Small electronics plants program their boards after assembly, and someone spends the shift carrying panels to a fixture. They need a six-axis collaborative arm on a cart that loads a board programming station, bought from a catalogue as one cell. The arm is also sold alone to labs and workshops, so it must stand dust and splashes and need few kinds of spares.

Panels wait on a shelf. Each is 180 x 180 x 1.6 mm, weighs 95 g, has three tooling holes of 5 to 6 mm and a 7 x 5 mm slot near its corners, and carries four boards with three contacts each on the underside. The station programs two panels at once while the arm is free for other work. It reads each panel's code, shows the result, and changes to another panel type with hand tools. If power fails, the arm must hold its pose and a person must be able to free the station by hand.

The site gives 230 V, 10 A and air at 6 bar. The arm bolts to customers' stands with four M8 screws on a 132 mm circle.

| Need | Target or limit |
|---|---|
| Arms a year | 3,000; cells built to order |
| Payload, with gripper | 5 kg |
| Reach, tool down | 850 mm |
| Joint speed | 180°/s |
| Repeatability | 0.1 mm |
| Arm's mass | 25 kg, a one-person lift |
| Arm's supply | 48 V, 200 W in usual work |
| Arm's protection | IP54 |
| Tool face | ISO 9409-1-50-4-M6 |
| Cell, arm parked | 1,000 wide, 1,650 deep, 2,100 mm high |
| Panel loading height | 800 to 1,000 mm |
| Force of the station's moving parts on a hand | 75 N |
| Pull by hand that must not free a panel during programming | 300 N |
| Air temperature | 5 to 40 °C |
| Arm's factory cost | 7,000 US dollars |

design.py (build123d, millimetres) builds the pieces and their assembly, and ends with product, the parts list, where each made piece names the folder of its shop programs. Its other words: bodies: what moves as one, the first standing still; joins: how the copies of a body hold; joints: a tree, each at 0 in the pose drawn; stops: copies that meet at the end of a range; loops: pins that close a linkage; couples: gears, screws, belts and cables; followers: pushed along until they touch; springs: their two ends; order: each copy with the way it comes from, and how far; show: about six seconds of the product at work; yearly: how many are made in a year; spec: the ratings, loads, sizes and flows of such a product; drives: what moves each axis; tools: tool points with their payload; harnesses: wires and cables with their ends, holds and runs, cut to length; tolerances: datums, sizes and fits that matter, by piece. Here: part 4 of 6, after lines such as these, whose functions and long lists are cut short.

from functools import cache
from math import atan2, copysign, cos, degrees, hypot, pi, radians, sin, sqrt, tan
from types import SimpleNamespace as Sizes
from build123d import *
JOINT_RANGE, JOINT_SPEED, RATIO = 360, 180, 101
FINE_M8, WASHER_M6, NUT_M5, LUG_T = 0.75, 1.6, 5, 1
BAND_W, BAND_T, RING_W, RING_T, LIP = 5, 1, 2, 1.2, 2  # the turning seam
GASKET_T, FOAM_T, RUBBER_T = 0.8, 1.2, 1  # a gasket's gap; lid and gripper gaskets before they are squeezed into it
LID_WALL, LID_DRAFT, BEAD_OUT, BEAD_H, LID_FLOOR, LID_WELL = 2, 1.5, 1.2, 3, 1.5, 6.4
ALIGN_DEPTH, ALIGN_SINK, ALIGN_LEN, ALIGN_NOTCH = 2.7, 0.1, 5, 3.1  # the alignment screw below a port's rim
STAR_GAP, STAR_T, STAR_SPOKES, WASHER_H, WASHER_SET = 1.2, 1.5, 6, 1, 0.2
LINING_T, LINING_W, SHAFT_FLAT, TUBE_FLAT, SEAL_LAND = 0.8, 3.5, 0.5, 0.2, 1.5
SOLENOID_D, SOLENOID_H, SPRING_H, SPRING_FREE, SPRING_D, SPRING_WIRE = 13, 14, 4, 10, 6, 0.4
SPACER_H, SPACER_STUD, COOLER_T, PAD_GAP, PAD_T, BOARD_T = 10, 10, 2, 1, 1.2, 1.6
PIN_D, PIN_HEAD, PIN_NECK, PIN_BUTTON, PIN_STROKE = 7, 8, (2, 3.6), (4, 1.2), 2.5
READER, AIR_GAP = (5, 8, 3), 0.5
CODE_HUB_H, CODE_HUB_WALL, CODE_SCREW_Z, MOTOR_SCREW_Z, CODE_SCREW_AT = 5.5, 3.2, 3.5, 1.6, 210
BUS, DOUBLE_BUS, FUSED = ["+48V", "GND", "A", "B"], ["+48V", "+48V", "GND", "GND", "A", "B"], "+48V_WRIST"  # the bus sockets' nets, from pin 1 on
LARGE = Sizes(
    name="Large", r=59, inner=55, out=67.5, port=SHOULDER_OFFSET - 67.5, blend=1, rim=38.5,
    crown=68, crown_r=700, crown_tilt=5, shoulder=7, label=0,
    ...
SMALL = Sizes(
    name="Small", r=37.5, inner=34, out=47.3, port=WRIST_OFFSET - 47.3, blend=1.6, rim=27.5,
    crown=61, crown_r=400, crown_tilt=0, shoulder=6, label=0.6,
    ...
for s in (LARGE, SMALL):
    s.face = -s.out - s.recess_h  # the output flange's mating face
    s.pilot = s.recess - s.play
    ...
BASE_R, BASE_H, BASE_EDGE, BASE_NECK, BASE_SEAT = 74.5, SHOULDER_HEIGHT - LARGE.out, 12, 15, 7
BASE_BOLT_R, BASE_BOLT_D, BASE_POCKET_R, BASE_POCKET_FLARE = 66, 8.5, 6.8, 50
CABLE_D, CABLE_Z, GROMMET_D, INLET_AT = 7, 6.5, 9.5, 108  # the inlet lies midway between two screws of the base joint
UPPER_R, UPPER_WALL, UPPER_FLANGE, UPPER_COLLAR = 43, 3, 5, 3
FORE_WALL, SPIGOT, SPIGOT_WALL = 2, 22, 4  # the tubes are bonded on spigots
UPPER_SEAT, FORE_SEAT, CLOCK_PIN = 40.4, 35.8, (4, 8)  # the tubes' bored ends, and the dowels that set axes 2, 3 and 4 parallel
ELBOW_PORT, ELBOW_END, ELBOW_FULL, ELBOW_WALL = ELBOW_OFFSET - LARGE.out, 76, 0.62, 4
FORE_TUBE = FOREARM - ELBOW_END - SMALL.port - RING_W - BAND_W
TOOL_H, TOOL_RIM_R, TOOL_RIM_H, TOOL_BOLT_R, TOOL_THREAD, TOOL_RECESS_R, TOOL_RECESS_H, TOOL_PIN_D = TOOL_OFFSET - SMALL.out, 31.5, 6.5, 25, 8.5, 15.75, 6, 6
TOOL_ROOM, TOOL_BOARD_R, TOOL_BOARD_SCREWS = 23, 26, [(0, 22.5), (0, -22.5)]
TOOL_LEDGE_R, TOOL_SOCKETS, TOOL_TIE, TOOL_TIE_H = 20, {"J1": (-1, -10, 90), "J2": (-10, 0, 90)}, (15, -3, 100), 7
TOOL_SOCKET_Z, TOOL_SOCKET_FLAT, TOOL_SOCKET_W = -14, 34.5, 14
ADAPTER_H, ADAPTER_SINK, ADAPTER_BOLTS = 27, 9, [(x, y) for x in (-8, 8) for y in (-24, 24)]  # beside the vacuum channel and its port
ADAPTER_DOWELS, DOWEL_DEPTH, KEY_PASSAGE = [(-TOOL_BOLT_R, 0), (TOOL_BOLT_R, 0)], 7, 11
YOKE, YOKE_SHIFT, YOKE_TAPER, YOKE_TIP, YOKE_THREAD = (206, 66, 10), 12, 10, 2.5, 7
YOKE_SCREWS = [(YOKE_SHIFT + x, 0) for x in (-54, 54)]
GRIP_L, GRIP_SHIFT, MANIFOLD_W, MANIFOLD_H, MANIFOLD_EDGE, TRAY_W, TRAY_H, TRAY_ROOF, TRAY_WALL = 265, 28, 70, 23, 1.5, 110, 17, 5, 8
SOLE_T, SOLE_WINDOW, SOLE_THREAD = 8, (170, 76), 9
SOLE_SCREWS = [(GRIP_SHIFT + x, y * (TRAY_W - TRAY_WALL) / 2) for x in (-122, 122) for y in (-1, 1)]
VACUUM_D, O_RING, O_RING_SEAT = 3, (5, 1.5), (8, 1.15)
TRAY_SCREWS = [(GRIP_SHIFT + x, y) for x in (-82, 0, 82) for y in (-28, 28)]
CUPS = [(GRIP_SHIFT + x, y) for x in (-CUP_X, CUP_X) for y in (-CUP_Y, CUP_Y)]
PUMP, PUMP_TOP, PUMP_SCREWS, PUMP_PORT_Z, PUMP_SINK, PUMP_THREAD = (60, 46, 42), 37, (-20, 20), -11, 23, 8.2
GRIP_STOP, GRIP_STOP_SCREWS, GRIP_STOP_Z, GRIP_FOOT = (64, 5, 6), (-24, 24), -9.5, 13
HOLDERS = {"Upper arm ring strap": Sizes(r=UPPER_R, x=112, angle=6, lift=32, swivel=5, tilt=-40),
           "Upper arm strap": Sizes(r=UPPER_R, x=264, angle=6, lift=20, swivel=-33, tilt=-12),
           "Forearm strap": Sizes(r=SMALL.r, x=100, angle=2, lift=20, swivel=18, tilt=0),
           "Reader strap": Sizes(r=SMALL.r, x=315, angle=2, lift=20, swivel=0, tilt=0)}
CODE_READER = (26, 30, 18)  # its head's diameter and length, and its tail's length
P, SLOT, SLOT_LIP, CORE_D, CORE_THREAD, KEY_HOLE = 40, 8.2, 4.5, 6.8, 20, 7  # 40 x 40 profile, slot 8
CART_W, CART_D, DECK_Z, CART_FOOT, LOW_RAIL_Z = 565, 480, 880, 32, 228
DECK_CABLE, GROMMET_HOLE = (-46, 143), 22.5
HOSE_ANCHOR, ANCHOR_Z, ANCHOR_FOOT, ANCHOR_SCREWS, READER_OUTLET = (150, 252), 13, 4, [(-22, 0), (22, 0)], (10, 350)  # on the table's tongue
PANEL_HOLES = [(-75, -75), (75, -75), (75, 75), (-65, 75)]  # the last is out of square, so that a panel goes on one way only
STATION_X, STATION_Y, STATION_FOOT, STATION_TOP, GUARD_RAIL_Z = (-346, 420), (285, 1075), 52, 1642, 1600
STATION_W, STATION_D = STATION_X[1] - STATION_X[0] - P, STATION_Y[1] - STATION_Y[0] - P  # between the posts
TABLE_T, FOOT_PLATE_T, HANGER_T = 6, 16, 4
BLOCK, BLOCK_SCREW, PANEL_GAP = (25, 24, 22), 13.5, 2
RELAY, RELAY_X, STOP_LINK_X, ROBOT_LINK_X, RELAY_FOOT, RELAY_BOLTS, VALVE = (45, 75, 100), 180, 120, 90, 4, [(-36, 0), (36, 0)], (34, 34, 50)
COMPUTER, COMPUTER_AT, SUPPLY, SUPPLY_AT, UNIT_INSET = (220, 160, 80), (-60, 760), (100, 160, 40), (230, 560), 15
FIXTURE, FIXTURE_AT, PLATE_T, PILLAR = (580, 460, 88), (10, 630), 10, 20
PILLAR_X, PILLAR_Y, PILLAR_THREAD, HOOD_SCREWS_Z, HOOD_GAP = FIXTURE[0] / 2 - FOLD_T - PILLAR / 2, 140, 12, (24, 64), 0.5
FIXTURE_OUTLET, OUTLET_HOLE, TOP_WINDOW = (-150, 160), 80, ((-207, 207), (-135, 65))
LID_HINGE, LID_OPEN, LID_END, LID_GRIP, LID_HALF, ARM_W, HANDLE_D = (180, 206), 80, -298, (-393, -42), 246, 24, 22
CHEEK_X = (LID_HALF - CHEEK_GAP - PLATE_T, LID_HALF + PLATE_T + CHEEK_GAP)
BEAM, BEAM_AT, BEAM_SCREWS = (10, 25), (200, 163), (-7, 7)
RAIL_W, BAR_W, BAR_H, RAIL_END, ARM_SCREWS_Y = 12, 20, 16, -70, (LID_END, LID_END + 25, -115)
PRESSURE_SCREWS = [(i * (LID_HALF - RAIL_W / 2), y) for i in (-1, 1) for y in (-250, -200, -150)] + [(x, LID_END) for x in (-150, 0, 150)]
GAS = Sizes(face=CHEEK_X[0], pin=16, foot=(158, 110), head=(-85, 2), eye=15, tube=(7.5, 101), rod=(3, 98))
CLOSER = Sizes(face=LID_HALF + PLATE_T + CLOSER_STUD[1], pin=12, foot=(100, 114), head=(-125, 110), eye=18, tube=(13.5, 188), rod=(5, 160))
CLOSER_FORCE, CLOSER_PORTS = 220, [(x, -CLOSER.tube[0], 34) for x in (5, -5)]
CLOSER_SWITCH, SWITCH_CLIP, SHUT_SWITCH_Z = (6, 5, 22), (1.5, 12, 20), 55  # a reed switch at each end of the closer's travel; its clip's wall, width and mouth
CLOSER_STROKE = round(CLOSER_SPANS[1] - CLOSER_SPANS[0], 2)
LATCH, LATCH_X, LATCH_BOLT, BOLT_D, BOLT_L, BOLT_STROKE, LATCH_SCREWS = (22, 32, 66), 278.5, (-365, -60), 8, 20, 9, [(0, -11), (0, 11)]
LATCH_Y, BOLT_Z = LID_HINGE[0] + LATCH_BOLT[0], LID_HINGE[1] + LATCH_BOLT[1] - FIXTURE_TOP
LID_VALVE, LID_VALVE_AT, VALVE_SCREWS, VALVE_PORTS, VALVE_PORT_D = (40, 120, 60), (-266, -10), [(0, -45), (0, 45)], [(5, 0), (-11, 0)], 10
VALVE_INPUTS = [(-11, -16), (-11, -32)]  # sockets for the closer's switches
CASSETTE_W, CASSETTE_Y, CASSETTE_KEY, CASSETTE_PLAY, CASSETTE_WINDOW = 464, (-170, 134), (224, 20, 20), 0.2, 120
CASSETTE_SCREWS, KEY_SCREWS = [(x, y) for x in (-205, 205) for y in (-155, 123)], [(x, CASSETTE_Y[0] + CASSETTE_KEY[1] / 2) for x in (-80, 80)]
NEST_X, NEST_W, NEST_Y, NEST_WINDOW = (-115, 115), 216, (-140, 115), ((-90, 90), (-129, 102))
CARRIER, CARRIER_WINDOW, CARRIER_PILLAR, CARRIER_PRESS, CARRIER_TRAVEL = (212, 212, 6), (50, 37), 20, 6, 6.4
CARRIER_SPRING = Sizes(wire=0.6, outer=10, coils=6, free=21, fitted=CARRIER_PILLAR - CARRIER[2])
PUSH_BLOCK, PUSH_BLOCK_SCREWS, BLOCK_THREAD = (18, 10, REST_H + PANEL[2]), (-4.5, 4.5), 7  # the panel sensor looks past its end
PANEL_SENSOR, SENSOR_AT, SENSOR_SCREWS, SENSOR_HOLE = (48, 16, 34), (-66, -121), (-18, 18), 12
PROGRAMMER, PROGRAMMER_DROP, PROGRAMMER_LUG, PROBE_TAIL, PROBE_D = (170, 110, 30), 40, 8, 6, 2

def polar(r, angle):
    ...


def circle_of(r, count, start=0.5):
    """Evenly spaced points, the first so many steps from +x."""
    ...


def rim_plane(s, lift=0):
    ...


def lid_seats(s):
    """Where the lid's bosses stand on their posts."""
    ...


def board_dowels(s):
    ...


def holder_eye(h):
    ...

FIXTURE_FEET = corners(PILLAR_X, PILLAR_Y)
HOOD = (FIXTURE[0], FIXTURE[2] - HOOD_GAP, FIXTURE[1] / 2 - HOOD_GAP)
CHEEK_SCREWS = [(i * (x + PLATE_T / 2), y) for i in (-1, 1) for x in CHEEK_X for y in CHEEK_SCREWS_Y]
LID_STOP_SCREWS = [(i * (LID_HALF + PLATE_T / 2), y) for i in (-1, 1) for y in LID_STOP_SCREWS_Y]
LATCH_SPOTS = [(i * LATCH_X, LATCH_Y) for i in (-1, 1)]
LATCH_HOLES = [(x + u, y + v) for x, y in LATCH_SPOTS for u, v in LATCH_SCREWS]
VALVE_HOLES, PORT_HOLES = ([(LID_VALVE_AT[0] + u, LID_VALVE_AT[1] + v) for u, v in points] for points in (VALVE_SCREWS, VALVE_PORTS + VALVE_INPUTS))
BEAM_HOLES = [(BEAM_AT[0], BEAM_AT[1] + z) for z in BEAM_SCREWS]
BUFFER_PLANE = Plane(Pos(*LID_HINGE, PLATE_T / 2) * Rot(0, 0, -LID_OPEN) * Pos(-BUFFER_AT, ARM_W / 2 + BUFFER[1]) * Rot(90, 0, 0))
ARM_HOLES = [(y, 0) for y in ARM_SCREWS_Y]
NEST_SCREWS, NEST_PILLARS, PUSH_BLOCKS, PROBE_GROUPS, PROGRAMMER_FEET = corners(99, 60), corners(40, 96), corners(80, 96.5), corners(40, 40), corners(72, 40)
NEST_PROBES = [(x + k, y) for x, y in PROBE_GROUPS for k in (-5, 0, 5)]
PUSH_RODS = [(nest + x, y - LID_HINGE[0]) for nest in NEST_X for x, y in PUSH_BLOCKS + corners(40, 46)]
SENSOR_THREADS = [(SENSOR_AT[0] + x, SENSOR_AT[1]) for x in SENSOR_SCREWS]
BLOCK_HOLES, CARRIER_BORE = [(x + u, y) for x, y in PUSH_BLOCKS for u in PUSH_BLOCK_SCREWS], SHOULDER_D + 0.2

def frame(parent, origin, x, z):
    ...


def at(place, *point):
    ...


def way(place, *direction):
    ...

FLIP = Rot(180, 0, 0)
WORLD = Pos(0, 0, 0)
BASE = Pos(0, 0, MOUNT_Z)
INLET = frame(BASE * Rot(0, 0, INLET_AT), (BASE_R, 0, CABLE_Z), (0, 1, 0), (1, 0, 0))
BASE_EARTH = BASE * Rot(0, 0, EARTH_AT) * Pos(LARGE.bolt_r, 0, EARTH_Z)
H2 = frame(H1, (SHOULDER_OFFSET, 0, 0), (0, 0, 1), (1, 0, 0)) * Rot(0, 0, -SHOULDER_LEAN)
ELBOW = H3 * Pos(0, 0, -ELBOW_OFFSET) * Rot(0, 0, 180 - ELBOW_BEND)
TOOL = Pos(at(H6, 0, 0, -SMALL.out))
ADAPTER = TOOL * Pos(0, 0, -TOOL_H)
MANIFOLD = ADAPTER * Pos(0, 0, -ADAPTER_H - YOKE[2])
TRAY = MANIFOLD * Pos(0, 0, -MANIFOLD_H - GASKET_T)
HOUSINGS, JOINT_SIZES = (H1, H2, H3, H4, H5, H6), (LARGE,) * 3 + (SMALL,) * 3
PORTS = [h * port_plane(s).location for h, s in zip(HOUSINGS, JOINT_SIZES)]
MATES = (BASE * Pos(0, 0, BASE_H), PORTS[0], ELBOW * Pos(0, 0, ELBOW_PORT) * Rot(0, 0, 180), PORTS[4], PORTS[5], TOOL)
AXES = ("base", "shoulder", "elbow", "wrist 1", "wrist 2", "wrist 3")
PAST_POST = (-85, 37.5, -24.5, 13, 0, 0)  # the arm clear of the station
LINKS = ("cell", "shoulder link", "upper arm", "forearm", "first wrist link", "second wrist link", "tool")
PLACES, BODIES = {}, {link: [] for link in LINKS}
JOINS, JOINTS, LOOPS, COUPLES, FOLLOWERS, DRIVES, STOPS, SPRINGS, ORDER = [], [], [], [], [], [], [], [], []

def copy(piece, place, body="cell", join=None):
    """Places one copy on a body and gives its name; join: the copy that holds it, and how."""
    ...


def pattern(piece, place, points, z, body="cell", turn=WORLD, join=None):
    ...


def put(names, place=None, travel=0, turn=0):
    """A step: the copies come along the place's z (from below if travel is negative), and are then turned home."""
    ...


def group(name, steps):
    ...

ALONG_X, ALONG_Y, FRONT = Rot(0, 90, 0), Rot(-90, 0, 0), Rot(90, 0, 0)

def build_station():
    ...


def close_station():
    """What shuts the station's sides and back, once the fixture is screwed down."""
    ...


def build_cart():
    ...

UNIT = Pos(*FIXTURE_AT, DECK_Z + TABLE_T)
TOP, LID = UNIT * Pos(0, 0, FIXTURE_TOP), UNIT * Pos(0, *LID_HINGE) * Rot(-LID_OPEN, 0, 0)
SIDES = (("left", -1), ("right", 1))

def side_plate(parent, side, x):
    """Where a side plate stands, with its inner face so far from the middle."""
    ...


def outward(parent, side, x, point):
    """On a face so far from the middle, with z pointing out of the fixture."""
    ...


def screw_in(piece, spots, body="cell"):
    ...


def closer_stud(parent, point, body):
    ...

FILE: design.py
def strut(name, s, side, turn, lower, upper, path):
    """Two halves that slide in each other, between a pin of the frame and a pin of the lid. Gives the halves, and the steps."""
    pins = [outward(parent, side, s.face, point) * turn for parent, point in ((UNIT, s.foot), (LID, s.head))]
    foot, head = ((pin * Pos(0, 0, s.pin / 2)).position for pin in pins)
    low, high = Plane(foot, (1, 0, 0), head - foot).location, Plane(head, (1, 0, 0), foot - head).location
    JOINTS.append({"name": name + " foot", "type": "hinge", "on": "cell", "moves": name + " foot", "at": at(low, 0, 0, 0), "axis": [1, 0, 0]})
    JOINTS.append({"name": name, "type": "slide", "on": name + " foot", "moves": name, "at": at(low, 0, 0, 0), "axis": way(low, 0, 0, 1)})
    LOOPS.append({"between": [name, "fixture lid"], "at": at(high, 0, 0, 0), "axis": [1, 0, 0]})
    halves = [copy(lower, low, name + " foot"), copy(upper, high, name)]
    return halves, [{"put": halves, "path": path}, *[put(copy(f"Shoulder screw 8x{s.pin}", pin, body), pin, 30) for pin, body in zip(pins, ("cell", "fixture lid"))]]


def fixture_case():
    under = TOP * Pos(0, 0, -PLATE_T)
    hinge = [put(copy("Hinge beam", UNIT * Pos(0, *BEAM_AT)))]
    for _, i in SIDES:
        hinge += [put(copy("Hinge cheek", side_plate(UNIT, i, CHEEK_X[0])), ALONG_X, 20 * i), *screw_in("Button screw M5x20", [outward(UNIT, i, CHEEK_X[0] + PLATE_T, spot) for spot in BEAM_HOLES])]
    steps = [put(copy("Fixture top", under)), group("hinge frame", hinge), put("@hinge frame", WORLD, 20)]
    for side, i in SIDES:
        stop = side_plate(UNIT, i, LID_HALF)
        seat, stud = stop * BUFFER_PLANE.location, closer_stud(UNIT, CLOSER.foot, "cell") if i < 0 else []
        steps += [group(side + " lid stop", [put(copy("Lid stop", stop)), put(copy("Lid buffer", seat), seat, 15), *stud]), put(f"@{side} lid stop", ALONG_X, 60 * i)]
    steps += [put([copy("Hinge cheek", side_plate(UNIT, i, CHEEK_X[1])) for _, i in SIDES], WORLD, 20),
              put(pattern("Cap screw M5x20", under, CHEEK_SCREWS + LID_STOP_SCREWS, 0, turn=FLIP), WORLD, -25)]
    for (side, i), spot in zip(SIDES, LATCH_SPOTS):
        latch, name = TOP * Pos(*spot) * Rot(0, 0, 90 + 90 * i), side + " latch"
        bolt = latch * Pos(LATCH[0] / 2, 0, BOLT_Z) * ALONG_X
        halves = [copy("Lid latch", latch), copy("Latch bolt", bolt, name)]
        steps.append(put(halves, WORLD, 20))
        JOINTS.append({"name": name, "type": "slide", "on": "cell", "moves": name, "at": at(bolt, 0, 0, 0), "axis": way(bolt, 0, 0, 1), "range": [0, BOLT_STROKE]})
        DRIVES.append({"joint": name, "by": halves, "rated": 5, "peak": 5, "speed": 100, "brake": False})
    steps += [put(pattern("Cap screw M4x20", under, LATCH_HOLES, 0, turn=FLIP), WORLD, -25),
              put(copy("Lid valve", under * Pos(*LID_VALVE_AT)), WORLD, -20), put(pattern("Button screw M4x20", TOP, VALVE_HOLES, 0), WORLD, 25),
              put(copy("Cassette key", TOP * Pos(0, KEY_SCREWS[0][1])), WORLD, 20), put(pattern("Button screw M6x30", TOP, KEY_SCREWS, CASSETTE_KEY[2]), WORLD, 35),
              put([copy("Fixture pillar", UNIT * Pos(x, y) * Rot(0, 0, 180 * (x < 0))) for x, y in FIXTURE_FEET], WORLD, -20),
              put(pattern("Button screw M6x20", TOP, FIXTURE_FEET, 0), WORLD, 25)]
    for i in (-1, 1):
        hood = frame(UNIT, (0, i * FIXTURE[1] / 2, HOOD[1] / 2), (i, 0, 0), (0, -i, 0))
        steps += [put(copy("Fixture hood", hood), hood, -FIXTURE[1] / 2), *screw_in("Button screw M4x10", [outward(UNIT, j, FIXTURE[0] / 2, (i * PILLAR_Y, z)) for j in (-1, 1) for z in HOOD_SCREWS_Z])]
    return steps


def fixture_nest(side, x):
    base, body = TOP * Pos(x, 0, PLATE_T), side + " carrier"
    face = base * Pos(0, 0, 2 * PLATE_T)
    carrier = face * Pos(0, 0, CARRIER_SPRING.fitted)
    spacer, probe_plate, slide = copy("Nest frame", base), copy("Probe plate", base * Pos(0, 0, PLATE_T)), copy("Panel carrier", carrier, body)
    screws, springs = pattern("Cap screw M6x30", face, NEST_SCREWS, WASHER_M6), pattern("Carrier spring", face, NEST_PILLARS, 0)
    pillars = pattern("Shoulder screw 8x20", face, NEST_PILLARS, 0)
    blocks = pattern("Push block", carrier, PUSH_BLOCKS, CARRIER[2], body, Pos(0, PUSH_BLOCK[1] / 2) * FRONT)
    JOINTS.append({"name": body, "type": "slide", "on": "cell", "moves": body, "at": at(carrier, *NEST_PILLARS[0], 0), "axis": [0, 0, 1], "range": [-CARRIER_TRAVEL, 0]})
    STOPS.extend([{"joint": body, "at": 0, "between": [slide, pillars[0]]}, {"joint": body, "at": -CARRIER_TRAVEL, "between": [slide, screws[0]]}])
    SPRINGS.extend({"copy": spring, "from": ["cell", at(face, *spot, 0)], "to": [body, at(carrier, *spot, 0)]} for spring, spot in zip(springs, NEST_PILLARS))
    FOLLOWERS.append({"joint": body, "between": [blocks[1], f"Push rod-{PUSH_RODS.index((x + PUSH_BLOCKS[1][0], PUSH_BLOCKS[1][1] - LID_HINGE[0])) + 1}"], "toward": 1})
    hung = base * Pos(0, 0, -PLATE_T - PROGRAMMER_DROP)
    return [
        put(spacer, WORLD, 20),
        group(side + " probe plate", [put(probe_plate), put(pattern("Spring probe", face, NEST_PROBES, 0, join=(probe_plate, "press")), WORLD, 30),
                                      put(pattern("Panel sensor", face, [SENSOR_AT], 0), WORLD, 20), put(pattern("Button screw M4x20", face, SENSOR_THREADS, PLATE_T), WORLD, 25)]),
        put(f"@{side} probe plate", WORLD, 20), put(pattern("Washer M6", face, NEST_SCREWS, 0), WORLD, 10), put(screws, WORLD, 35), put(springs, WORLD, 20),
        group(body, [put(slide), put(pattern("Panel rest", carrier, PANEL_HOLES, CARRIER[2], body) + blocks, WORLD, 20),
                     put(pattern("Hex screw M4x12", carrier, PANEL_HOLES, 0, body, FLIP) + pattern("Cap screw M3x12", carrier, BLOCK_HOLES, 0, body, FLIP), WORLD, -15)]),
        put("@" + body, WORLD, 30), put(pillars, WORLD, 35),
        put(pattern("Standoff M6x40", base, PROGRAMMER_FEET, -PLATE_T, turn=FLIP), WORLD, -15),
        put(copy("Programmer", hung), WORLD, -20), put(pattern("Cap screw M6x20", hung, PROGRAMMER_FEET, -PROGRAMMER_LUG, turn=FLIP), WORLD, -45)]


def fixture_lid():
    body, acrylic = "fixture lid", LID * Pos(0, 0, -BAR_H / 2 - PLATE_T)
    steps = [put(copy("Pressure plate", acrylic, body)),
             put(pattern("Push rod", acrylic, PUSH_RODS, 0, body), LID, -10), put(pattern("Cap screw M3x16", acrylic, PUSH_RODS, PLATE_T, body), LID, 20),
             put(copy("Pressure bar", LID * Pos(0, LID_END), body), LID, 20), put([copy("Lid rail", LID * Pos(i * (LID_HALF - RAIL_W / 2), 0), body) for _, i in SIDES], LID, 20),
             put(pattern("Button screw M4x20", acrylic, PRESSURE_SCREWS, 0, body, FLIP), LID, -25)]
    for piece, i in (("Lid lever arm", -1), ("Lid arm", 1)):
        arm, bush = copy(piece, side_plate(LID, i, LID_HALF), body), outward(LID, i, LID_HALF + PLATE_T, (0, 0))
        steps += [put(arm, ALONG_X, 20 * i), put(copy("Hinge bush", bush, body, (arm, "press")), bush, 15), *screw_in("Button screw M6x20", [outward(LID, i, LID_HALF + PLATE_T, ARM_HOLES[2])], body),
                  put(copy("Handle arm", side_plate(LID, i, LID_HALF + PLATE_T), body), ALONG_X, 20 * i),
                  *screw_in("Button screw M6x30", [outward(LID, i, LID_HALF + 2 * PLATE_T, spot) for spot in ARM_HOLES[:2]], body)]
    return [*steps, *closer_stud(LID, CLOSER.head, body), put(copy("Handle bar", LID * Pos(0, *LID_GRIP), body), LID, 40),
            *screw_in("Button screw M6x20", [outward(LID, i, LID_HALF + 2 * PLATE_T, LID_GRIP) for _, i in SIDES], body)]


def build_fixture():
    steps = fixture_case()
    cassette = [put(copy("Cassette plate", TOP)), *[step for (side, _), x in zip(SIDES, NEST_X) for step in fixture_nest(side, x)]]
    steps += [group("cassette", cassette), put("@cassette", WORLD, 100), put(pattern("Cap screw M6x20", TOP, CASSETTE_SCREWS, PLATE_T), WORLD, 25),
              group("lid", fixture_lid()), put("@lid", Rot(45, 0, 0), 80)]
    JOINTS.append({"name": "fixture lid", "type": "hinge", "on": "cell", "moves": "fixture lid", "at": at(LID, 0, 0, 0), "axis": [1, 0, 0]})
    for k, (side, i) in enumerate(SIDES):
        spot = outward(UNIT, i, CHEEK_X[0] + 1, LID_HINGE)
        pin = copy("Dowel 10x32", spot)
        JOINS.extend([pin, f"Hinge cheek-{k + n}", "press"] for n in (1, 3))
        steps += [put(pin, spot, 40), *strut(side + " gas spring", GAS, i, FLIP, "Gas spring rod", "Gas spring", [[0, -32, 24], [0, -180, 240]])[1]]
    halves, fitting = strut("lid closer", CLOSER, -1, WORLD, "Lid closer", "Lid closer rod", [[-40, 0, 0]])
    JOINTS[-1].update(range=[-CLOSER_STROKE, 0], after=dict(zip(AXES, PAST_POST)))
    STOPS.extend({"joint": "lid closer", "at": end, "between": ["Lid lever arm-1", stop]} for end, stop in ((-CLOSER_STROKE, "Lid stop-1"), (0, "Lid buffer-1")))
    switches = [copy("Closer switch", PLACES["Lid closer"][0] * Pos(0, 0, SHUT_SWITCH_Z + z), "lid closer foot", join=(halves[0], "clamp")) for z in (0, CLOSER_STROKE)]
    fitting[0]["put"] = halves + switches
    # The buffers stop the opening lid short of the closer's dead centre; the piston has 2 mm in hand at each end.
    # At 6 bar the closer pulls 220 N on a lever of 98 mm: 21 N m. The shut lid needs 16: 6.5 for 24 probes, 5 for the carriers' springs, and 4.4 for what the
    # gas springs lift beyond its weight, with their friction. The closer stays on while the boards are programmed, and both latches' bolts keep the lid from being lifted.
    # The front is open, so the closer is throttled, and gives under 60 N at the handle. Without power the air is vented, the bolts spring back, and a hand can lift the lid.
    DRIVES.append({"joint": "lid closer", "by": halves, "rated": CLOSER_FORCE, "peak": CLOSER_FORCE, "speed": 55, "brake": False})
    ORDER.extend([group("fixture", steps + fitting), put("@fixture", ALONG_Y, STATION_D)])
    ORDER.append(put(pattern("Button screw M6x16", UNIT, FIXTURE_FEET, -TABLE_T, turn=FLIP), WORLD, -20))
    ORDER.append(put(copy("Outlet grommet", UNIT * Pos(*FIXTURE_OUTLET) * FLIP, join=("Station table-1", "snap")), WORLD, -15))

def build_joint(k):
    """One self-contained joint, built aside. Base and shoulder turn their housings; the others turn their flanges. Its threads get medium thread lock."""
    s, h, axis = JOINT_SIZES[k], HOUSINGS[k], AXES[k]
    case, output = (LINKS[k + 1], LINKS[k]) if k < 2 else (LINKS[k], LINKS[k + 1])
    spin, brake, slip, out, depth = axis + " rotor", axis + " brake", axis + " brake star", MATES[k] * Pos(0, 0, s.out), 2.2 * s.r + 30
    columns, pin_spot = [polar(s.column_r, a) for a in s.columns], h * Pos(*polar(s.pin_r, s.pin_at))

    def own(piece, z=0, body=case, join=None, place=h, turn=WORLD):
        return copy(f"{s.name} {piece}", place * Pos(0, 0, z) * turn, body, join)

    def set_screw(hub, flat, z, body):
        return put(copy("Set screw M2x3", hub * Pos(flat + 3, 0, z) * ALONG_X, body), hub * ALONG_X, 9)

    keyed = h * Rot(0, 0, CODE_SCREW_AT)  # the flats face the low side of the rim, where a key reaches the set screws
    shell, shaft, cover = own("housing"), own("motor shaft", body=spin, place=keyed), own("end plate")
    stack, magnets = own("stator", s.stack_z, join=(shell, "glue")), own("rotor", s.stack_z, spin, (shaft, "glue"))
    front = [own("front bearing outer", s.front_z, join=(shell, "glue")), own("front bearing inner", s.front_z, spin, (shaft, "press"))]
    rear = [own("rear bearing outer", s.rear_z), own("rear bearing inner", s.rear_z, spin, (shaft, "press"))]
    ring, hat, spline, cam = own("reducer outer ring"), own("flexspline"), own("circular spline", body=output, place=out), own("wave generator", body=spin, place=keyed)
    cooler, board, flange = own("cooling plate", s.cooler_z), own("drive board", s.board_z), own("output flange", body=output, place=out)
    tube = own("cable tube", body=output, join=(flange, "glue"), place=keyed)
    steady = [own("tube bearing outer", s.tube_bearing_z, join=(cooler, "press")), own("tube bearing inner", s.tube_bearing_z, output)]
    coil = pin_spot * Pos(0, 0, s.cooler_z + COOLER_T)
    solenoid, plunger, spring = copy("Solenoid", coil, case), copy("Solenoid plunger", coil, brake), copy("Brake spring", coil * Pos(0, 0, SOLENOID_H), case)
    star = own("brake star", s.star_z, slip, turn=Rot(0, 0, s.pin_at + 180 / STAR_SPOKES))
    linings = [own("friction washer", z, spin, place=keyed) for z in (s.star_z - LINING_T, s.star_z + STAR_T)]
    steps = [
        put(shell),
        put([stack, own("end winding", s.stack_z + s.stack), own("end winding", s.stack_z, turn=FLIP)], h, depth),
        # Both bearings are pressed on by their inner rings; the front one then slips into its glued seat, and the seal follows from the other side.
        group(spin, [put(shaft), put(front, h, -40), put(rear, h, 40), put(magnets, h, 60)]),
        put("@" + spin, h, depth),
        put(own("bearing washer", s.rear_z + s.rear[2] - WASHER_SET / 2), h, s.r),
        put(cover, h, s.r),
        put(own("lead grommet", s.plate_top, join=(cover, "press"), turn=Pos(*polar(s.lead_r, s.lead_at))), h, s.r),
        put(pattern(f"Standoff M3x{SPACER_H}", h, columns, s.plate_top, case), h, s.r),
        put(own("shaft seal", s.seat + s.seal[2], join=(shell, "press"), turn=FLIP), h, -s.r),
        put([ring, hat, spline, cam, own("reducer rollers"), own("output seal", s.ring_z)], h, -s.r),
        put(pattern(f"Cap screw M{s.cam_m}x{s.cam_bolt_len}", keyed, circle_of(s.cam_bolt_r, 4), s.cam_seat, spin, FLIP), h, -30),
        # The reducer has 0.01 to 0.045 of play in its H7 seat. Its screws are tightened while the shaft is turned, so that it centres on the wave generator.
        put(pattern(f"Cap screw M{s.m}x{s.gear_bolt_len}", h, circle_of(s.gear_bolt_r, s.gear_bolts, 0), s.ring_z, case, FLIP), h, -s.r),
        put(own("tube seal", s.cam_z + s.tube_seal[2], spin, (cam, "press"), turn=FLIP), h, -30),
        put(own("brake collar", body=spin), h, s.r),
        *[put(piece, h, s.r) for piece in (linings[0], star, linings[1])],
        # The gap to the circlip is gauged, and the shim picked that presses the spring to its fitted height within 0.05; the slip torque is then tried.
        put(own("brake shim", s.star_z + STAR_T + LINING_T, spin), h, s.r),
        put(own("brake washer", s.clip_z - s.disc[2] - WASHER_SET / 2, spin), h, s.r),
        put(own("circlip", s.clip_z, spin, (shaft, "snap"), keyed), h, s.r),
        put(own("motor code ring", s.clip_top, spin, place=keyed), h, s.r),
        set_screw(keyed, s.tail_r - SHAFT_FLAT, s.clip_top + MOTOR_SCREW_Z, spin),
        group(axis + " output", [put(flange), put(tube, h, 20)]),
        put(f"@{axis} output", h, -depth),
        put(pattern(f"Cap screw M{s.m}x{s.out_bolt_len}", out, circle_of(s.out_bolt_r, s.out_bolts, 0), s.face + s.m + 0.2, output, FLIP), h, -20),
        # The bearing centres the cooling plate on the cable tube, and the plate's dowels centre the board and its readers.
        group(axis + " cooling plate", [put(cooler), put(steady, h, 10), put(pattern("Dowel 2x6", h, board_dowels(s), s.cooler_z, case, join=(cooler, "press")), h, 10)]),
        put(f"@{axis} cooling plate", h, s.r),
        put(own("thermal pad", s.board_z - (PAD_GAP + PAD_T) / 2), h, s.r),
        group(axis + " board", [
            put(board),
            put([copy("Encoder reader", h * Pos(s.reader_r[0], 0, s.board_z) * FLIP, case, (board, "solder")),
                 *pattern("Board spacer", h, columns, s.board_z - PAD_GAP, case, join=(board, "solder"))], h, -10),
            put(copy("Encoder reader", h * Pos(s.reader_r[1], 0, s.board_top), case, (board, "solder")), h, 10),
            put([own("tie post", s.board_top, join=(board, "snap"), turn=Pos(x, y) * Rot(0, 0, a)) for x, y, a in s.ties.values()], h, 10)]),
        put(f"@{axis} board", h, s.r),
        group(brake, [put([solenoid, plunger, spring]), put(copy("Brake pin", pin_spot * Pos(0, 0, s.star_z - AIR_GAP - PIN_HEAD), brake), h * ALONG_X, 10)]),
        put("@" + brake, h, s.r),
        put([copy(f"Standoff M3x{post}", h * Pos(x, y, s.board_top), case) for (x, y), post in zip(columns, s.posts)], h, s.r),
        put(own("output code ring", s.code_z, output, place=keyed), h, s.r),
        set_screw(keyed, s.tube_r - TUBE_FLAT, s.code_z + CODE_SCREW_Z, output),
    ]
    line = {"at": at(h, 0, 0, 0), "axis": way(h, 0, 0, 1)}
    # The range is the joint's own. The links meet each other or the cell sooner, and the elbow has less than one turn.
    JOINTS.insert(k, {"name": axis, "type": "hinge", "on": LINKS[k], "moves": LINKS[k + 1], **line, "range": [-JOINT_RANGE, JOINT_RANGE]})
    JOINTS.append({"name": spin, "type": "hinge", "on": case, "moves": spin, **line})
    # A dry friction clutch: it slips at 204 to 273 N m of a large joint and 36 to 47 of a small one, under the 284 and 54 that the reducers bear.
    # Its spring works on the flat of its curve: with 0.25 worn off the linings it still holds 180 and 32, over the peaks of 150 and 28.
    JOINTS.append({"name": slip, "type": "hinge", "on": spin, "moves": slip, **line, "holds_by": [linings[1], star]})
    JOINTS.append({"name": brake, "type": "slide", "on": case, "moves": brake, "at": at(coil, 0, 0, 0), "axis": line["axis"], "range": [0, PIN_STROKE]})
    STOPS.extend({"joint": brake, "at": end, "between": [plunger, solenoid]} for end in (0, PIN_STROKE))
    SPRINGS.append({"copy": spring, "from": [case, at(coil, 0, 0, SOLENOID_H)], "to": [brake, at(coil, 0, 0, SOLENOID_H + SPRING_H)]})
    COUPLES.append({"follows": spin, "drive": axis, "ratio": -RATIO if k < 2 else RATIO, "between": [cam, hat if k < 2 else spline], "unit": True})
    # Rated: the reducer's torque at 2000 rpm; it holds more at rest. Peak: 15.6 A in a large motor, 3.7 A in a small one.
    DRIVES.append({"joint": axis, "by": [stack, magnets], "rated": s.rated, "peak": s.peak, "speed": JOINT_SPEED, "brake": True})
    return steps


def port_screws(s, port, body):
    """They are started in the port before the flange's keyholes go over them."""
    return put(pattern(f"Hex screw M{s.m}x{s.bolt_len}", port, circle_of(s.bolt_r, s.bolts), 0, body), port, 20)


def align(s, port, body):
    screw = frame(port, (s.r - ALIGN_SINK, 0, -ALIGN_DEPTH), (0, 1, 0), (1, 0, 0))
    ORDER.append(put(copy("Set screw M3x5", screw, body), screw, 12))


def clock(tube, place, r, z, body):
    """A dowel through tube and spigot, driven flush while the glue is wet."""
    spot = frame(place, (CLOCK_PIN[1] + 0.1 - r, 0, z), (0, 1, 0), (-1, 0, 0))
    return put(copy("Dowel 4x8", spot, body, (tube, "press")), spot, 12)


def close_seam(s, port, body, on, on_body):
    """The alignment screw, and the ring and band that cover the screw heads; these are first tightened from the side with an open torque spanner."""
    align(s, port, body)
    ring = copy(f"{s.name} slide ring", port, on_body)
    ORDER.append({"put": [ring], "in_place": "opened"})
    ORDER.append({"put": [copy(f"{s.name} band", port * Pos(0, 0, RING_W), on_body, (on, "press"))], "in_place": "opened"})
    JOINS.append([JOINS[-1][0], ring, "press"])  # the band is stretched over seat and ring


def build_arm():
    units = [build_joint(k) for k in range(6)]

    def mount(k):
        ORDER.extend([group(AXES[k] + " joint", units[k]), put(f"@{AXES[k]} joint", MATES[k], 30, -LARGE.twist)])
        close_seam(LARGE, MATES[k], LINKS[k], f"Large housing-{k + 1}", LINKS[k + 1])

    def mount_wrist(k, on):
        ORDER.extend([group(AXES[k] + " joint", units[k] + [port_screws(SMALL, PORTS[k], LINKS[k])]), put(f"@{AXES[k]} joint", PORTS[k], -25, SMALL.twist)])
        close_seam(SMALL, PORTS[k], LINKS[k], on, LINKS[max(k - 1, 3)])

    ORDER.append(put(pattern("Dowel 8x20", BASE, circle_of(BASE_BOLT_R, 2, 0), -13, join=("Mounting plate-1", "glue")), WORLD, 25))
    ORDER.append(put(copy("Base bracket", BASE), WORLD, 25))
    ORDER.append(put(pattern("Cap screw M8x20", BASE, circle_of(BASE_BOLT_R, 4), BASE_SEAT), WORLD, 45))
    ORDER.append(put(copy("Base grommet", INLET, join=("Base bracket-1", "press")), INLET, 35))
    ORDER.append(put(copy("Cap screw M4x6", BASE_EARTH * Pos(0, 0, LUG_T)), WORLD, 25))
    for k in (0, 1):
        ORDER.append(port_screws(LARGE, MATES[k], LINKS[k]))
        mount(k)

    body = LINKS[2]
    tube = copy("Upper arm tube", PORTS[1] * Pos(0, 0, UPPER_FLANGE + UPPER_COLLAR), body)
    ORDER.append(group("upper arm", [put(tube), *[put(copy("Upper arm flange", port, body, (tube, "glue")), port, -35) for port in PORTS[1:3]],
                                     *[clock(tube, port, UPPER_R, UPPER_FLANGE + UPPER_COLLAR + SPIGOT / 2, body) for port in PORTS[1:3]]]))
    ORDER.extend([put("@upper arm", PORTS[1], 20), group("elbow joint", units[2]), put("@elbow joint", PORTS[2], -20)])
    # These screws go 1.5 d into the castings, whose threads then bear 5.4 kN at least; they are tightened to 2.5 N m (3.1 kN), with thread lock.
    for port in PORTS[1:3]:
        align(LARGE, port, body)
        for x, y in circle_of(LARGE.bolt_r, LARGE.bolts):
            ORDER.append({"put": pattern("Cap screw M4x16", port, [(x, y)], UPPER_FLANGE, body), "path": [way(port, 0, 0, 20), way(port, x, y, 0)]})

    body = LINKS[3]
    bend = copy("Elbow counterpart", ELBOW, body)
    tube = copy("Forearm tube", PORTS[3] * Pos(0, 0, RING_W + BAND_W + FORE_TUBE) * FLIP, body, (bend, "glue"))
    screw = frame(PORTS[3], (SMALL.r - 0.2, 0, RING_W + BAND_W + SPIGOT / 2), (0, 1, 0), (1, 0, 0))
    # Wrist 1 goes on the forearm first, so that its bus lead drops through the tube and out of the open elbow.
    start = len(ORDER)
    ORDER.extend([put(bend), put(tube, PORTS[3], -35), put(copy("Forearm flange", PORTS[3], body, (tube, "glue")), PORTS[3], -35),
                  clock(tube, PORTS[3], SMALL.r, RING_W + BAND_W + FORE_TUBE - SPIGOT / 2, body), put(copy("Set screw M3x5", screw, body), screw, 12), port_screws(LARGE, MATES[2], body)])
    mount_wrist(3, "Forearm flange-1")
    ORDER[start:] = [group("forearm", ORDER[start:]), put("@forearm", MATES[2], -30, LARGE.twist)]
    close_seam(LARGE, MATES[2], body, "Large housing-3", LINKS[2])
    mount_wrist(4, "Small housing-1")
    mount_wrist(5, "Small housing-2")

    body = LINKS[6]
    ORDER.append(group("tool flange", [
        put(copy("Tool flange", TOOL, body)),
        put(copy("Tool board", TOOL * Pos(0, 0, -TOOL_ROOM), body), TOOL, 35),
        put(pattern("Cap screw M2.5x6", TOOL, TOOL_BOARD_SCREWS, BOARD_T - TOOL_ROOM, body), TOOL, 35),
        put(copy("Tool tie post", TOOL * Pos(*TOOL_TIE[:2], BOARD_T - TOOL_ROOM) * Rot(0, 0, TOOL_TIE[2]), body, ("Tool board-1", "snap")), TOOL, 35),
        put(copy("Tool socket", TOOL_SOCKET, body), TOOL_SOCKET, 20),
        port_screws(SMALL, TOOL, body)]))
    ORDER.append(put("@tool flange", TOOL, -25, SMALL.twist))
    close_seam(SMALL, TOOL, body, "Small housing-3", LINKS[5])

    for k, (s, h) in enumerate(zip(JOINT_SIZES, HOUSINGS)):
        body = LINKS[k + 1] if k < 2 else LINKS[k]
        ORDER.append(put(copy(f"{s.name} lid gasket", h * rim_plane(s).offset((GASKET_T - FOAM_T) / 2).location, body), h, 60))
        ORDER.append(put(copy(f"{s.name} lid", h, body), h, 60))
        ORDER.append(put([copy("Button screw M3x6", h * Pos(x, y, z + LID_FLOOR), body) for x, y, z in lid_seats(s)], h, 20))


TOOL_SOCKET = frame(TOOL, (-TOOL_SOCKET_FLAT, 0, TOOL_SOCKET_Z), (0, 0, 1), (-1, 0, 0))
PUMP_SEAT = MANIFOLD * Pos(0, -MANIFOLD_W / 2, PUMP_PORT_Z) * FRONT


def build_gripper():
    body = LINKS[6]
    adapter = copy("Gripper adapter", ADAPTER, body)
    tray = [put(copy("Gripper tray", TRAY, body)), put(pattern("Suction cup", TRAY, CUPS, -TRAY_ROOF, body), WORLD, -25)]
    for turn in (0, 180):
        stop = TRAY * Pos(GRIP_SHIFT, 0) * Rot(0, 0, turn) * Pos(-GRIP_SHIFT, -TRAY_W / 2, GRIP_STOP_Z) * FRONT
        tray += [put(copy("Panel stop", stop, body), stop, 15), put(pattern("Cap screw M3x12", stop, [(x, 0) for x in GRIP_STOP_SCREWS], GRIP_STOP[1], body), stop, 15)]
    ORDER.extend([
        group("gripper", [
            put(adapter),
            put(copy("Dowel 6x12", ADAPTER * Pos(-TOOL_BOLT_R, 0, -DOWEL_DEPTH), body, (adapter, "glue")), WORLD, 15),
            put(pattern("Dowel 6x22", MANIFOLD, ADAPTER_DOWELS, YOKE[2] + DOWEL_DEPTH - 22, body, join=(adapter, "glue")), WORLD, -15),
            put(copy("Gripper yoke", MANIFOLD, body), WORLD, -20),
            put(copy("Gripper manifold", MANIFOLD, body), WORLD, -15),
            put(pattern("Cap screw M5x30", MANIFOLD, ADAPTER_BOLTS, -10, body, FLIP), WORLD, -46),
            put(pattern("Button screw M4x16", MANIFOLD, YOKE_SCREWS, YOKE[2], body), WORLD, 20),
            put(copy("Gripper gasket", TRAY * Pos(0, 0, (GASKET_T - RUBBER_T) / 2), body), WORLD, -10),
            group("gripper tray", tray),
            put("@gripper tray", WORLD, -10),
            put(pattern("Cap screw M4x12", TRAY, TRAY_SCREWS, -TRAY_ROOF, body, FLIP), WORLD, -36),
            put(copy("Gripper sole", TRAY * Pos(0, 0, -TRAY_H - SOLE_T), body), WORLD, -25),
            put(pattern("Button screw M4x16", TRAY, SOLE_SCREWS, -TRAY_H - SOLE_T, body, FLIP), WORLD, -20),
            put(copy("Port ring", PUMP_SEAT * Pos(0, 0, -O_RING_SEAT[1] / 2), body), PUMP_SEAT, 10),
            put(copy("Vacuum pump", PUMP_SEAT, body), PUMP_SEAT, 30),
            put(pattern("Cap screw M4x30", PUMP_SEAT, [(x, 0) for x in PUMP_SCREWS], PUMP[1] - PUMP_SINK, body), PUMP_SEAT, 40)]),
        put("@gripper", WORLD, -15),
        put(pattern("Cap screw M6x25", ADAPTER, circle_of(TOOL_BOLT_R, 4), ADAPTER_SINK - ADAPTER_H, body, FLIP), WORLD, -120),
        put(copy("Tool plug", TOOL_SOCKET, body), TOOL_SOCKET, 15)])


# The hose runs up the back of the upper arm and along the top of the forearm.
STRAPS = {piece: frame((H2, ELBOW)[k // 2], (h.x, 0, 0), (0, *polar(1, h.angle)), (1, 0, 0)) for k, (piece, h) in enumerate(HOLDERS.items())}
EYES = {piece: strap * holder_eye(HOLDERS[piece]) for piece, strap in STRAPS.items()}

build_station()
build_cart()
build_arm()
build_gripper()
build_fixture()
close_station()
for k, (piece, strap) in enumerate(STRAPS.items()):
    link = ("Upper arm", "Forearm")[k // 2]
    ORDER.append({"put": [copy(piece, strap, link.lower(), (link + " tube-1", "tie"))], "in_place": "wound"})  # closed by hook and loop
ORDER.append(put(copy("Code reader", EYES["Reader strap"], "forearm", ("Reader strap-1", "press")), EYES["Reader strap"], 32))


# ---------------------------------------------------------------- wiring
# The control box stands in a cabinet of its own and is left out; cables that go to it end open in the cart or the station.
# 48 V, 4.2 A (200 W; 12.5 A at the peak), from the control box: base cable, then from board to board with the RS-485 pair (J1 toward the tube, J2 toward the port).
#   As far as the elbow each pole has two AWG20 wires and two 6.5 A contacts. The wrists' thin wires lie behind the elbow board's 2.5 A fuse, on J5; the tool board has one of 1 A.
# 12 V, 0.6 A, and 3.3 V, 0.25 A, from two step-down converters on each drive board: gate drivers; both controllers and both encoder readers.
# Motors: three half bridges on the joint's own board, J3 (large: 15 A, 30 A for a minute; small: 6 A).
# Brakes: J4, from the 48 V through a fuse and two switches in series, one for each controller. A coil pulls in on the full 48 V for 0.1 s (0.5 A; 3.8 N cold and 2.2 N hot,
#   against the spring's 0.65), and is then held at a quarter duty (0.13 A, 1.5 W). The pins drop in when the power goes.
# 24 V, 0.6 A, made on the tool board: tool socket, and through the tool cable the vacuum pump's motor (DO0, 0.3 A), its release valve (DO1) and its switch (DI0).
# Stop buttons: the pendant's two channels go to the control box, the station's to the safety relay, and the stop link joins the two. Either button
#   cuts the 48 V and the 24 V of lid valve and latches, and lets the dump valve vent the air; the pump's check valve keeps the panel on the cups.
#   The relay closes again only on a reset, which is given on the pendant and comes through the stop link's last two cores.
# 24 V, 2 A, from the control box: shelf sensor, safety relay, and through that the dump valve and the lid valve, whose two outputs work the latches.
# 24 V, 6.5 A, from the station's power supply: monitor and computer. The computer lights the tower, drives the monitor, and feeds and reads the code reader,
#   the lid valve's bus node and both programmers. Each programmer serves four boards through three probes each, and reads its nest's panel sensor.
#   The bus node reads the closer's two switches: the arm enters the fixture only on "open", and the bolts shoot only on "shut".
#   Through the robot link the computer gives the control box "open" and each panel's result, and shuts the lid only when that reports the arm clear.
# 230 V, 10 A: through the main switch's breaker to the lamp, that power supply and the control box; switched off, arm and lid are dead and the air is vented.
#   Frame, cart, table and the four panels each have an earth wire, the arm and the power supply a core of their cables.
# Air, 6 bar: from the coupling in the station's front through the dump valve to the lid valve, and from there to both ports of the lid closer.
HARNESSES = []
BOARDS = [f"{s.name} drive board-{k % 3 + 1}" for k, s in enumerate(JOINT_SIZES)]
COLOURS = {"+48V": "red", "GND": "black", "A": "white", "B": "orange"}


def socket(k, ref):
    return {"board": BOARDS[k], "ref": ref, "keyed": "by the length of its leads"}


def arch(k, ref, x, y):
    """From a plug, over and down to a place on the board."""
    s = JOINT_SIZES[k]
    u, v, _ = s.sockets[ref]
    return [at(HOUSINGS[k], u + (x - u) * t, v + (y - v) * t, s.board_top + s.plug_h + s.arch * rise) for t, rise in ((0.12, 0.95), (0.5, 1.2), (0.88, 0.85), (1, 0))]


def tie(piece, number, height):
    post = PLACES[piece][number - 1]
    return {"tie": f"{piece}-{number}", "at": at(post, 0, 0, height), "along": way(post, 1, 0, 0)}


def tied(k, ref, **more):
    """A bus socket, and the tie that keeps the joint's twist and pull out of its crimps."""
    s = JOINT_SIZES[k]
    return socket(k, ref) | more, tie(s.name + " tie post", 2 * (k % 3) + (2 if ref == "J2" else 1), s.plug_h + s.arch) | more


def tube_way(k):
    s, h = JOINT_SIZES[k], HOUSINGS[k]
    return [at(h, 0, 0, z) for z in (s.tube_top + 2, 0, s.face + 2)]


def port_way(k):
    s, h = JOINT_SIZES[k], HOUSINGS[k]
    gap = s.notch[0] + 5.5
    return [at(h, gap - 1, -1, s.board_top + s.plug_h), at(h, gap, 0, s.cooler_z), at(h, s.sleeve + 4, 0, 12), at(h, s.sleeve + 8, 0, 3.5)]


def bus_wires(a, b, nets, power, signal, amps):
    return [[net, f"{a}.{pin}", f"{b}.{pin}", f"{signal if net in 'AB' else power} flex {COLOURS[net]}", 0.05 if net in "AB" else amps / nets.count(net)] for pin, net in enumerate(nets, 1)]


def link(name, after, a, b, lengths, points, *sizes):
    """A bus lead, made and tested with both its plugs on. It hangs out of one joint's port, and its free plug goes through the next joint while the seam is still open."""
    HARNESSES.append({"name": name, "after": after, "ends": {"a": a[0], "b": b[0]}, "holds": {"tie a": a[1], "tie b": b[1]}, "wires": bus_wires("a", "b", *sizes),
                      "runs": [{"via": ["a", lengths[0], "tie a", lengths[1], *points, "tie b", lengths[2], "b"], "cover": "twisted"}]})


def cable(name, kind, d, a, b, length, *points, **more):
    HARNESSES.append({"name": name, "ends": {"a": a, "b": b}, "runs": [["a", length, *points, "b"]], "cables": [{"kind": kind, "d": d, "from": "a", "to": "b", **more}]})


def end(on, by, place, point, out, **more):
    return {"on": on, "by": by, "at": at(place, *point), "out": way(place, *out), **more}


def onward(point, out):
    return {"by": "open", "at": list(point), "out": list(out)}


for k, (s, h) in enumerate(zip(JOINT_SIZES, HOUSINGS)):
    done, coil = f"{s.name} output code ring-{k % 3 + 1}", Vector(*polar(s.pin_r, s.pin_at), s.cooler_z + COOLER_T + SOLENOID_H - 2)
    HARNESSES.append({
        "name": AXES[k].capitalize() + " motor leads", "after": done,
        # The stator comes with its leads; they get their plug on the bench, once they are through the end plate.
        "ends": {"board": socket(k, "J3") | {"fitted_in_place": True},
                 "motor": end(f"{s.name} end winding-{2 * (k % 3) + 1}", "lead", h, (*polar(s.lead_r, s.lead_at), s.stack_z + s.stack + s.winding), (0, 0, 1),
                              row=way(h, *polar(1, s.lead_at + 90), 0), pitch=s.lead_pitch)},
        "runs": [{"via": ["board", s.lead_lengths[0], *arch(k, "J3", *polar(s.lead_r + 2, s.lead_at)), at(h, *polar(s.lead_r + 0.5, s.lead_at), s.star_z), "motor"], "dressed": True}],
        "wires": [[net, f"board.{pin}", f"motor.{pin}", f"{s.wire} PTFE {colour}", s.amps] for pin, (net, colour) in enumerate(zip("UVW", ("yellow", "blue", "brown")), 1)]})
    toward = (Vector(*s.sockets["J4"][:2], coil.Z) - coil).normalized()
    HARNESSES.append({
        "name": AXES[k].capitalize() + " brake leads", "after": done,
        "ends": {"board": {"board": BOARDS[k], "ref": "J4"}, "coil": end(f"Solenoid-{k + 1}", "lead", h, coil + toward * SOLENOID_D / 2, toward, row=way(h, -toward.Y, toward.X, 0), pitch=1)},
        "runs": [["board", s.lead_lengths[1], "coil"]],
        "wires": [["+48V_BRAKE", "board.1", "coil.1", "AWG28 red", 0.13], ["BRAKE", "board.2", "coil.2", "AWG28 black", 0.13]]})

BASE_WIRES, (BASE_SOCKET, BASE_TIE) = bus_wires("strip", "board", DOUBLE_BUS, "AWG20", "AWG20", 4.2), tied(0, "J1", after="Large band-1")
HARNESSES.append({
    "name": "Base cable", "after": "Cap screw M4x6-1",
    "ends": {"box": onward((*DECK_CABLE, DECK_Z - 150), (0, 0, 1)), "strip": {"by": "strip", "at": at(INLET, 0, 0, 42 - BASE_R), "along": way(INLET, 0, 0, -1)}, "board": BASE_SOCKET,
             "earth": end("Base bracket-1", "ring M4", BASE_EARTH, (0, 0, 0), (-1, 0, 0), row=[0, 0, 1])},
    "holds": {"sleeve": {"by": "Base grommet-1", "at": at(INLET, 0, 0, -8), "along": way(INLET, 0, 0, -1)}, "tie": BASE_TIE},
    "runs": [["box", 252, [*DECK_CABLE, DECK_Z], "sleeve", 24.6, "strip"], ["strip", 60, "earth"], {"via": ["strip", 195, *tube_way(0)[::-1], "tie", 23, "board"], "cover": "twisted"}],
    "cables": [{"kind": "7x0.5 robot cable", "d": CABLE_D, "from": "box", "to": "strip",
                "cores": [[net, str(pin), str(pin), COLOURS[net], amps] for pin, (net, *_, amps) in enumerate(BASE_WIRES, 1)] + [["PE", "7", "7", "green-yellow", 0]]}],
    "wires": BASE_WIRES + [["PE", "strip.7", "earth.1", "AWG20 flex green-yellow", 0]]})
link("Shoulder wires", "Large band-1", tied(0, "J2"), tied(1, "J1", after="Large band-2"), (21, 220, 23), port_way(0) + tube_way(1)[::-1], DOUBLE_BUS, "AWG20", "AWG22", 3.5)
link("Upper arm wires", "Large band-2", tied(1, "J2"), tied(2, "J2", after="Cap screw M4x16-20"), (21, 415, 21),
     [port_way(1)[0], *(at(PORTS[k], 15, 0, 0) for k in (1, 2)), port_way(2)[0]], DOUBLE_BUS, "AWG20", "AWG22", 2.5)
link("Forearm wires", "Small output code ring-1", tied(2, "J5", after="Large band-3"), tied(3, "J2"), (28, 595, 17),
     [*tube_way(2), at(ELBOW, 25, 0, 15), at(ELBOW, ELBOW_END, 0, 0), at(PORTS[3], 0, 0, 20), *port_way(3)[::-1]], BUS, "AWG22", "AWG22", 1.5)
HARNESSES[-1]["wires"][0][0] = FUSED + ">+48V"
link("Wrist 1 wires", "Small output code ring-2", tied(3, "J1", after="Small band-2"), tied(4, "J2"), (21, 188, 17), tube_way(3) + port_way(4)[::-1], BUS, "AWG26", "AWG28", 1.1)
link("Wrist 2 wires", "Small output code ring-3", tied(4, "J1", after="Small band-3"), tied(5, "J2"), (21, 190, 17), tube_way(4) + port_way(5)[::-1], BUS, "AWG26", "AWG28", 0.8)
link("Wrist 3 wires", "Tool socket-1", tied(5, "J1", after="Small band-4"), ({"board": "Tool board-1", "ref": "J1"}, tie("Tool tie post", 1, TOOL_TIE_H + SMALL.bundle / 2)), (21, 145, 24),
     tube_way(5), BUS, "AWG26", "AWG28", 0.4)
HARNESSES[-1]["wires"][0][0] = "+48V>+48V_IN"

# The M8 tool socket's pins, from 1: net, colour and amps.
TOOL_PINS = (("AI2", "white", 0.01), ("AI3", "brown", 0.01), ("DI1", "green", 0.01), ("DI0", "yellow", 0.01), ("+24V", "grey", 0.6), ("DO1", "pink", 0.3), ("DO0", "blue", 0.3), ("GND", "red", 0.6))
HARNESSES.append({
    "name": "Tool socket leads", "after": "Tool socket-1",
    "ends": {"board": {"board": "Tool board-1", "ref": "J2", "fitted_in_place": True}, "socket": end("Tool socket-1", "lead", TOOL_SOCKET, (0, 0, -8), (0, 0, -1), row=[0, 1, 0], pitch=0.8)},
    "runs": [["board", 20, "socket"]],
    "wires": [[net, f"board.{pin}", f"socket.{pin}", f"AWG28 flex {colour}", amps] for pin, (net, colour, amps) in enumerate(TOOL_PINS, 1)]})
cable("Tool cable", "8x0.14 cable", 4.4, end("Tool socket-1", "M8 8", TOOL_SOCKET, (-18, 0, 14), (0, 0, 1), drawn="Tool plug-1", exit=[0, 0, -1]),
      end("Vacuum pump-1", "mould", PUMP_SEAT, (-PUMP[0] / 2, 16, 30), (-1, 0, 0)), 115, at(MANIFOLD, -56, -20, 18), at(MANIFOLD, -66, -50, 8),
      cores=[[net, str(pin), str(pin), colour, amps] for pin, (net, colour, amps) in enumerate(TOOL_PINS, 1)])

OUTLET, ANCHOR = UNIT * Pos(*FIXTURE_OUTLET), PLACES["Conduit clamp"][0]


def computer_end(by, x, y):
    """A socket in the computer's top."""
    return end("Station computer-1", by, PLACES["Station computer"][0], (x, y, COMPUTER[2]), (0, 0, 1), row=[1, 0, 0])


def supply_end(x, side):
    return end("Power supply-1", "screw", PLACES["Power supply"][0], (x, side * SUPPLY[1] / 2, SUPPLY[2] / 2), (0, side, 0), row=[1, 0, 0], pitch=8)


def valve_end(by, x, side, z):
    return end("Lid valve-1", by, PLACES["Lid valve"][0], (x, side * LID_VALVE[1] / 2, z), (0, side, 0))


# The black hose is the conduit of the code reader's cable. From its clip it lies along the deck, under the shoulder, and rises in a loop that lets the base turn fully both ways.
# It bends too tightly with the upper arm laid nearly flat backward, or the elbow bent over 85 degrees backward; the cell's program keeps out of these poses.
HARNESSES.append({
    "name": "Arm hose",
    "ends": {"computer": computer_end("M12 8", 80, -55), "reader": end("Code reader-1", "mould", EYES["Reader strap"], (0, 0, -CODE_READER[2]), (0, 0, -1))},
    "holds": {"clip": {"by": "Conduit clamp-1", "at": at(ANCHOR, 0, 0, ANCHOR_Z), "along": [0, -1, 0]},
              **{hold: {"by": piece + "-1", "at": at(eye, 0, 0, 0), "along": way(eye, 0, 0, 1)} for hold, (piece, eye) in zip(("shoulder", "upper arm", "forearm"), EYES.items())}},
    "runs": [["computer", 870, [*READER_OUTLET, DECK_Z - 120], [*READER_OUTLET, DECK_Z], [60, 350, DECK_Z + 28], [135, 310, DECK_Z + 18], "clip"],
             {"via": ["clip", 1085, [130, 40, 896], [130, -110, 896], [170, -210, 908], [220, -300, 930], [285, -315, 1005], [300, -235, 1070], [260, -145, 1085], [200, -60, 1085],
                      "shoulder", 168, "upper arm", 505, [155, 110, 1315], [180, 135, 1375], [165, 155, 1445], [110, 170, 1485], [40, 185, 1475], [-20, 205, 1440],
                      "forearm", 200, "reader"], "cover": "conduit 16"}],
    "cables": [{"kind": "8x0.14 robot cable", "d": 5, "from": "computer", "to": "reader", "amps": 0.1}]})

cable("Air hose", "PU hose 6x4, blue", 6, end("Dump valve-1", "fitting", PLACES["Dump valve"][0], (0, 0, VALVE[2]), (0, 0, 1)), valve_end("fitting", 0, 1, -50), 1165,
      [320, 440, 380], [80, 700, 640], at(OUTLET, 20, 0, -80), at(OUTLET, -15, 0, 0), at(OUTLET, -70, -20, 35))
for name, port, outlet in zip(("Closing hose", "Opening hose"), CLOSER_PORTS, VALVE_PORTS):
    cable(name, "PU hose 4x2.5, white", 4, end("Lid valve-1", "fitting", PLACES["Lid valve"][0], (*outlet, PLATE_T + 4), (0, 0, 1)), end("Lid closer-1", "fitting", PLACES["Lid closer"][0], port, (0, -1, 0)), 175)

for k, (name, inlet, length) in enumerate(zip(("Shut switch cable", "Open switch cable"), VALVE_INPUTS, (180, 245))):
    cable(name, "sensor cable, grey", 2.6, end("Lid valve-1", "M8 3", PLACES["Lid valve"][0], (*inlet, PLATE_T + 4), (0, 0, 1), keyed="by the length of its lead"),
          end(f"Closer switch-{k + 1}", "lead", PLACES["Closer switch"][k], (0, -CLOSER.tube[0] - CLOSER_SWITCH[1], 0), (0, -1, 0)), length, amps=0.01)
cable("Valve bus cable", "sensor cable", 5, computer_end("RJ45", -70, 0), valve_end("M8 4", 0, 1, -16), 750, at(OUTLET, -10, 20, -80), at(OUTLET, -15, 20, 0), at(OUTLET, -60, 0, 65), amps=0.1)
for k, (i, x, latch_length, bus_length) in enumerate(zip((-1, 1), NEST_X, (155, 695), (650, 870)), 1):
    programmer, latch, nest = PLACES["Programmer"][k - 1], PLACES["Lid latch"][k - 1], UNIT * Pos(x, 0)
    cable(f"Latch cable {k}", "sensor cable", 4, valve_end("M8 3", 12, -1, -36 + 12 * i), end(f"Lid latch-{k}", "lead", latch, (0, 0, 0), (0, 0, -1)), latch_length,
          *([at(UNIT, -250, -165, 30)] if i < 0 else [at(UNIT, u, -190, 10) for u in (-190, 210)]), amps=0.25)
    HARNESSES[-1]["after"] = "Fixture pillar-4"
    cable(f"Sensor cable {k}", "sensor cable", 3, end(f"Panel sensor-{k}", "lead", PLACES["Panel sensor"][k - 1], (0, 0, 0), (0, 0, -1)),
          end(f"Programmer-{k}", "M8 3", programmer, (0, -PROGRAMMER[1] / 2, -PROGRAMMER[2] / 2), (0, -1, 0)), 150, at(nest, *SENSOR_AT, 80), amps=0.03)
    HARNESSES[-1]["after"] = f"Programmer-{k}"
    HARNESSES[-1]["ends"]["b"]["fitted_in_place"] = True
    cable(f"Programmer cable {k}", "Cat6", 5.5, computer_end("RJ45", -25 + 15 * i, 0), end(f"Programmer-{k}", "RJ45", programmer, (0, PROGRAMMER[1] / 2, -PROGRAMMER[2] / 2), (0, 1, 0), row=[1, 0, 0]), bus_length,
          at(OUTLET, 20, 10 * i, -80), at(OUTLET, 15, 12 * i, 0), *([] if i < 0 else [at(OUTLET, 120, 10, 40)]), amps=0.3)
    for n, (u, v) in enumerate(PROBE_GROUPS):
        first = (k - 1) * len(NEST_PROBES) + 3 * n
        tails = {f"probe {m}": end(f"Spring probe-{first + m}", "solder", PLACES["Spring probe"][first + m - 1], (0, 0, -PLATE_T - PROBE_TAIL), (0, 0, -1)) for m in (1, 2, 3)}
        HARNESSES.append({
            "name": f"Probe leads {4 * k + n - 3}", "after": f"Programmer-{k}",
            "ends": {"plug": end(f"Programmer-{k}", "JST XH 3", programmer, (u, v / 4, 0), (0, 0, 1), row=[1, 0, 0], keyed="by the length of its leads"), **tails},
            "holds": {"fork": {"at": at(programmer, u, v * 0.8, 24), "along": [0, copysign(0.6, v), 0.8]}},
            "runs": [["plug", 33, "fork"], *[["fork", 33, tail] for tail in tails]],
            "wires": [[net, f"plug.{m}", f"probe {m}.1", f"AWG26 {colour}", 0.2] for m, (net, colour) in enumerate((("VDD", "red"), ("DATA", "yellow"), ("VSS", "black")), 1)]})


def relay_end(x, z):
    return end("Safety relay-1", "screw", PLACES["Safety relay"][0], (x, 8 - RELAY[1], z), (0, -1, 0), row=[1, 0, 0], pitch=3.5)


def cores(*wires):
    return [[net, str(pin), str(pin), colour, amps] for pin, ((net, amps), colour) in enumerate(zip(wires, "white brown green yellow grey pink blue red black violet orange beige".split()), 1)]


def stuck(on, d, x, y, z):
    return {"by": "tape", "on": on, "at": [x, y + d / 2, z], "along": [0, 0, -1]}


FACADE_BACK, RAIL_BACK = STATION_Y[0] - BLOCK[2] / 2, STATION_Y[0] + P / 2
cable("Station stop cable", "4x0.25 cable", 4.8, relay_end(0, 65), end("Station stop block-1", "screw", PLACES["Station stop block"][0], (0, 0, 45), (0, 0, 1), row=[1, 0, 0], pitch=6), 225,
      cores=cores(*((net, 0.03) for net in ("S11", "S12", "S21", "S22"))))
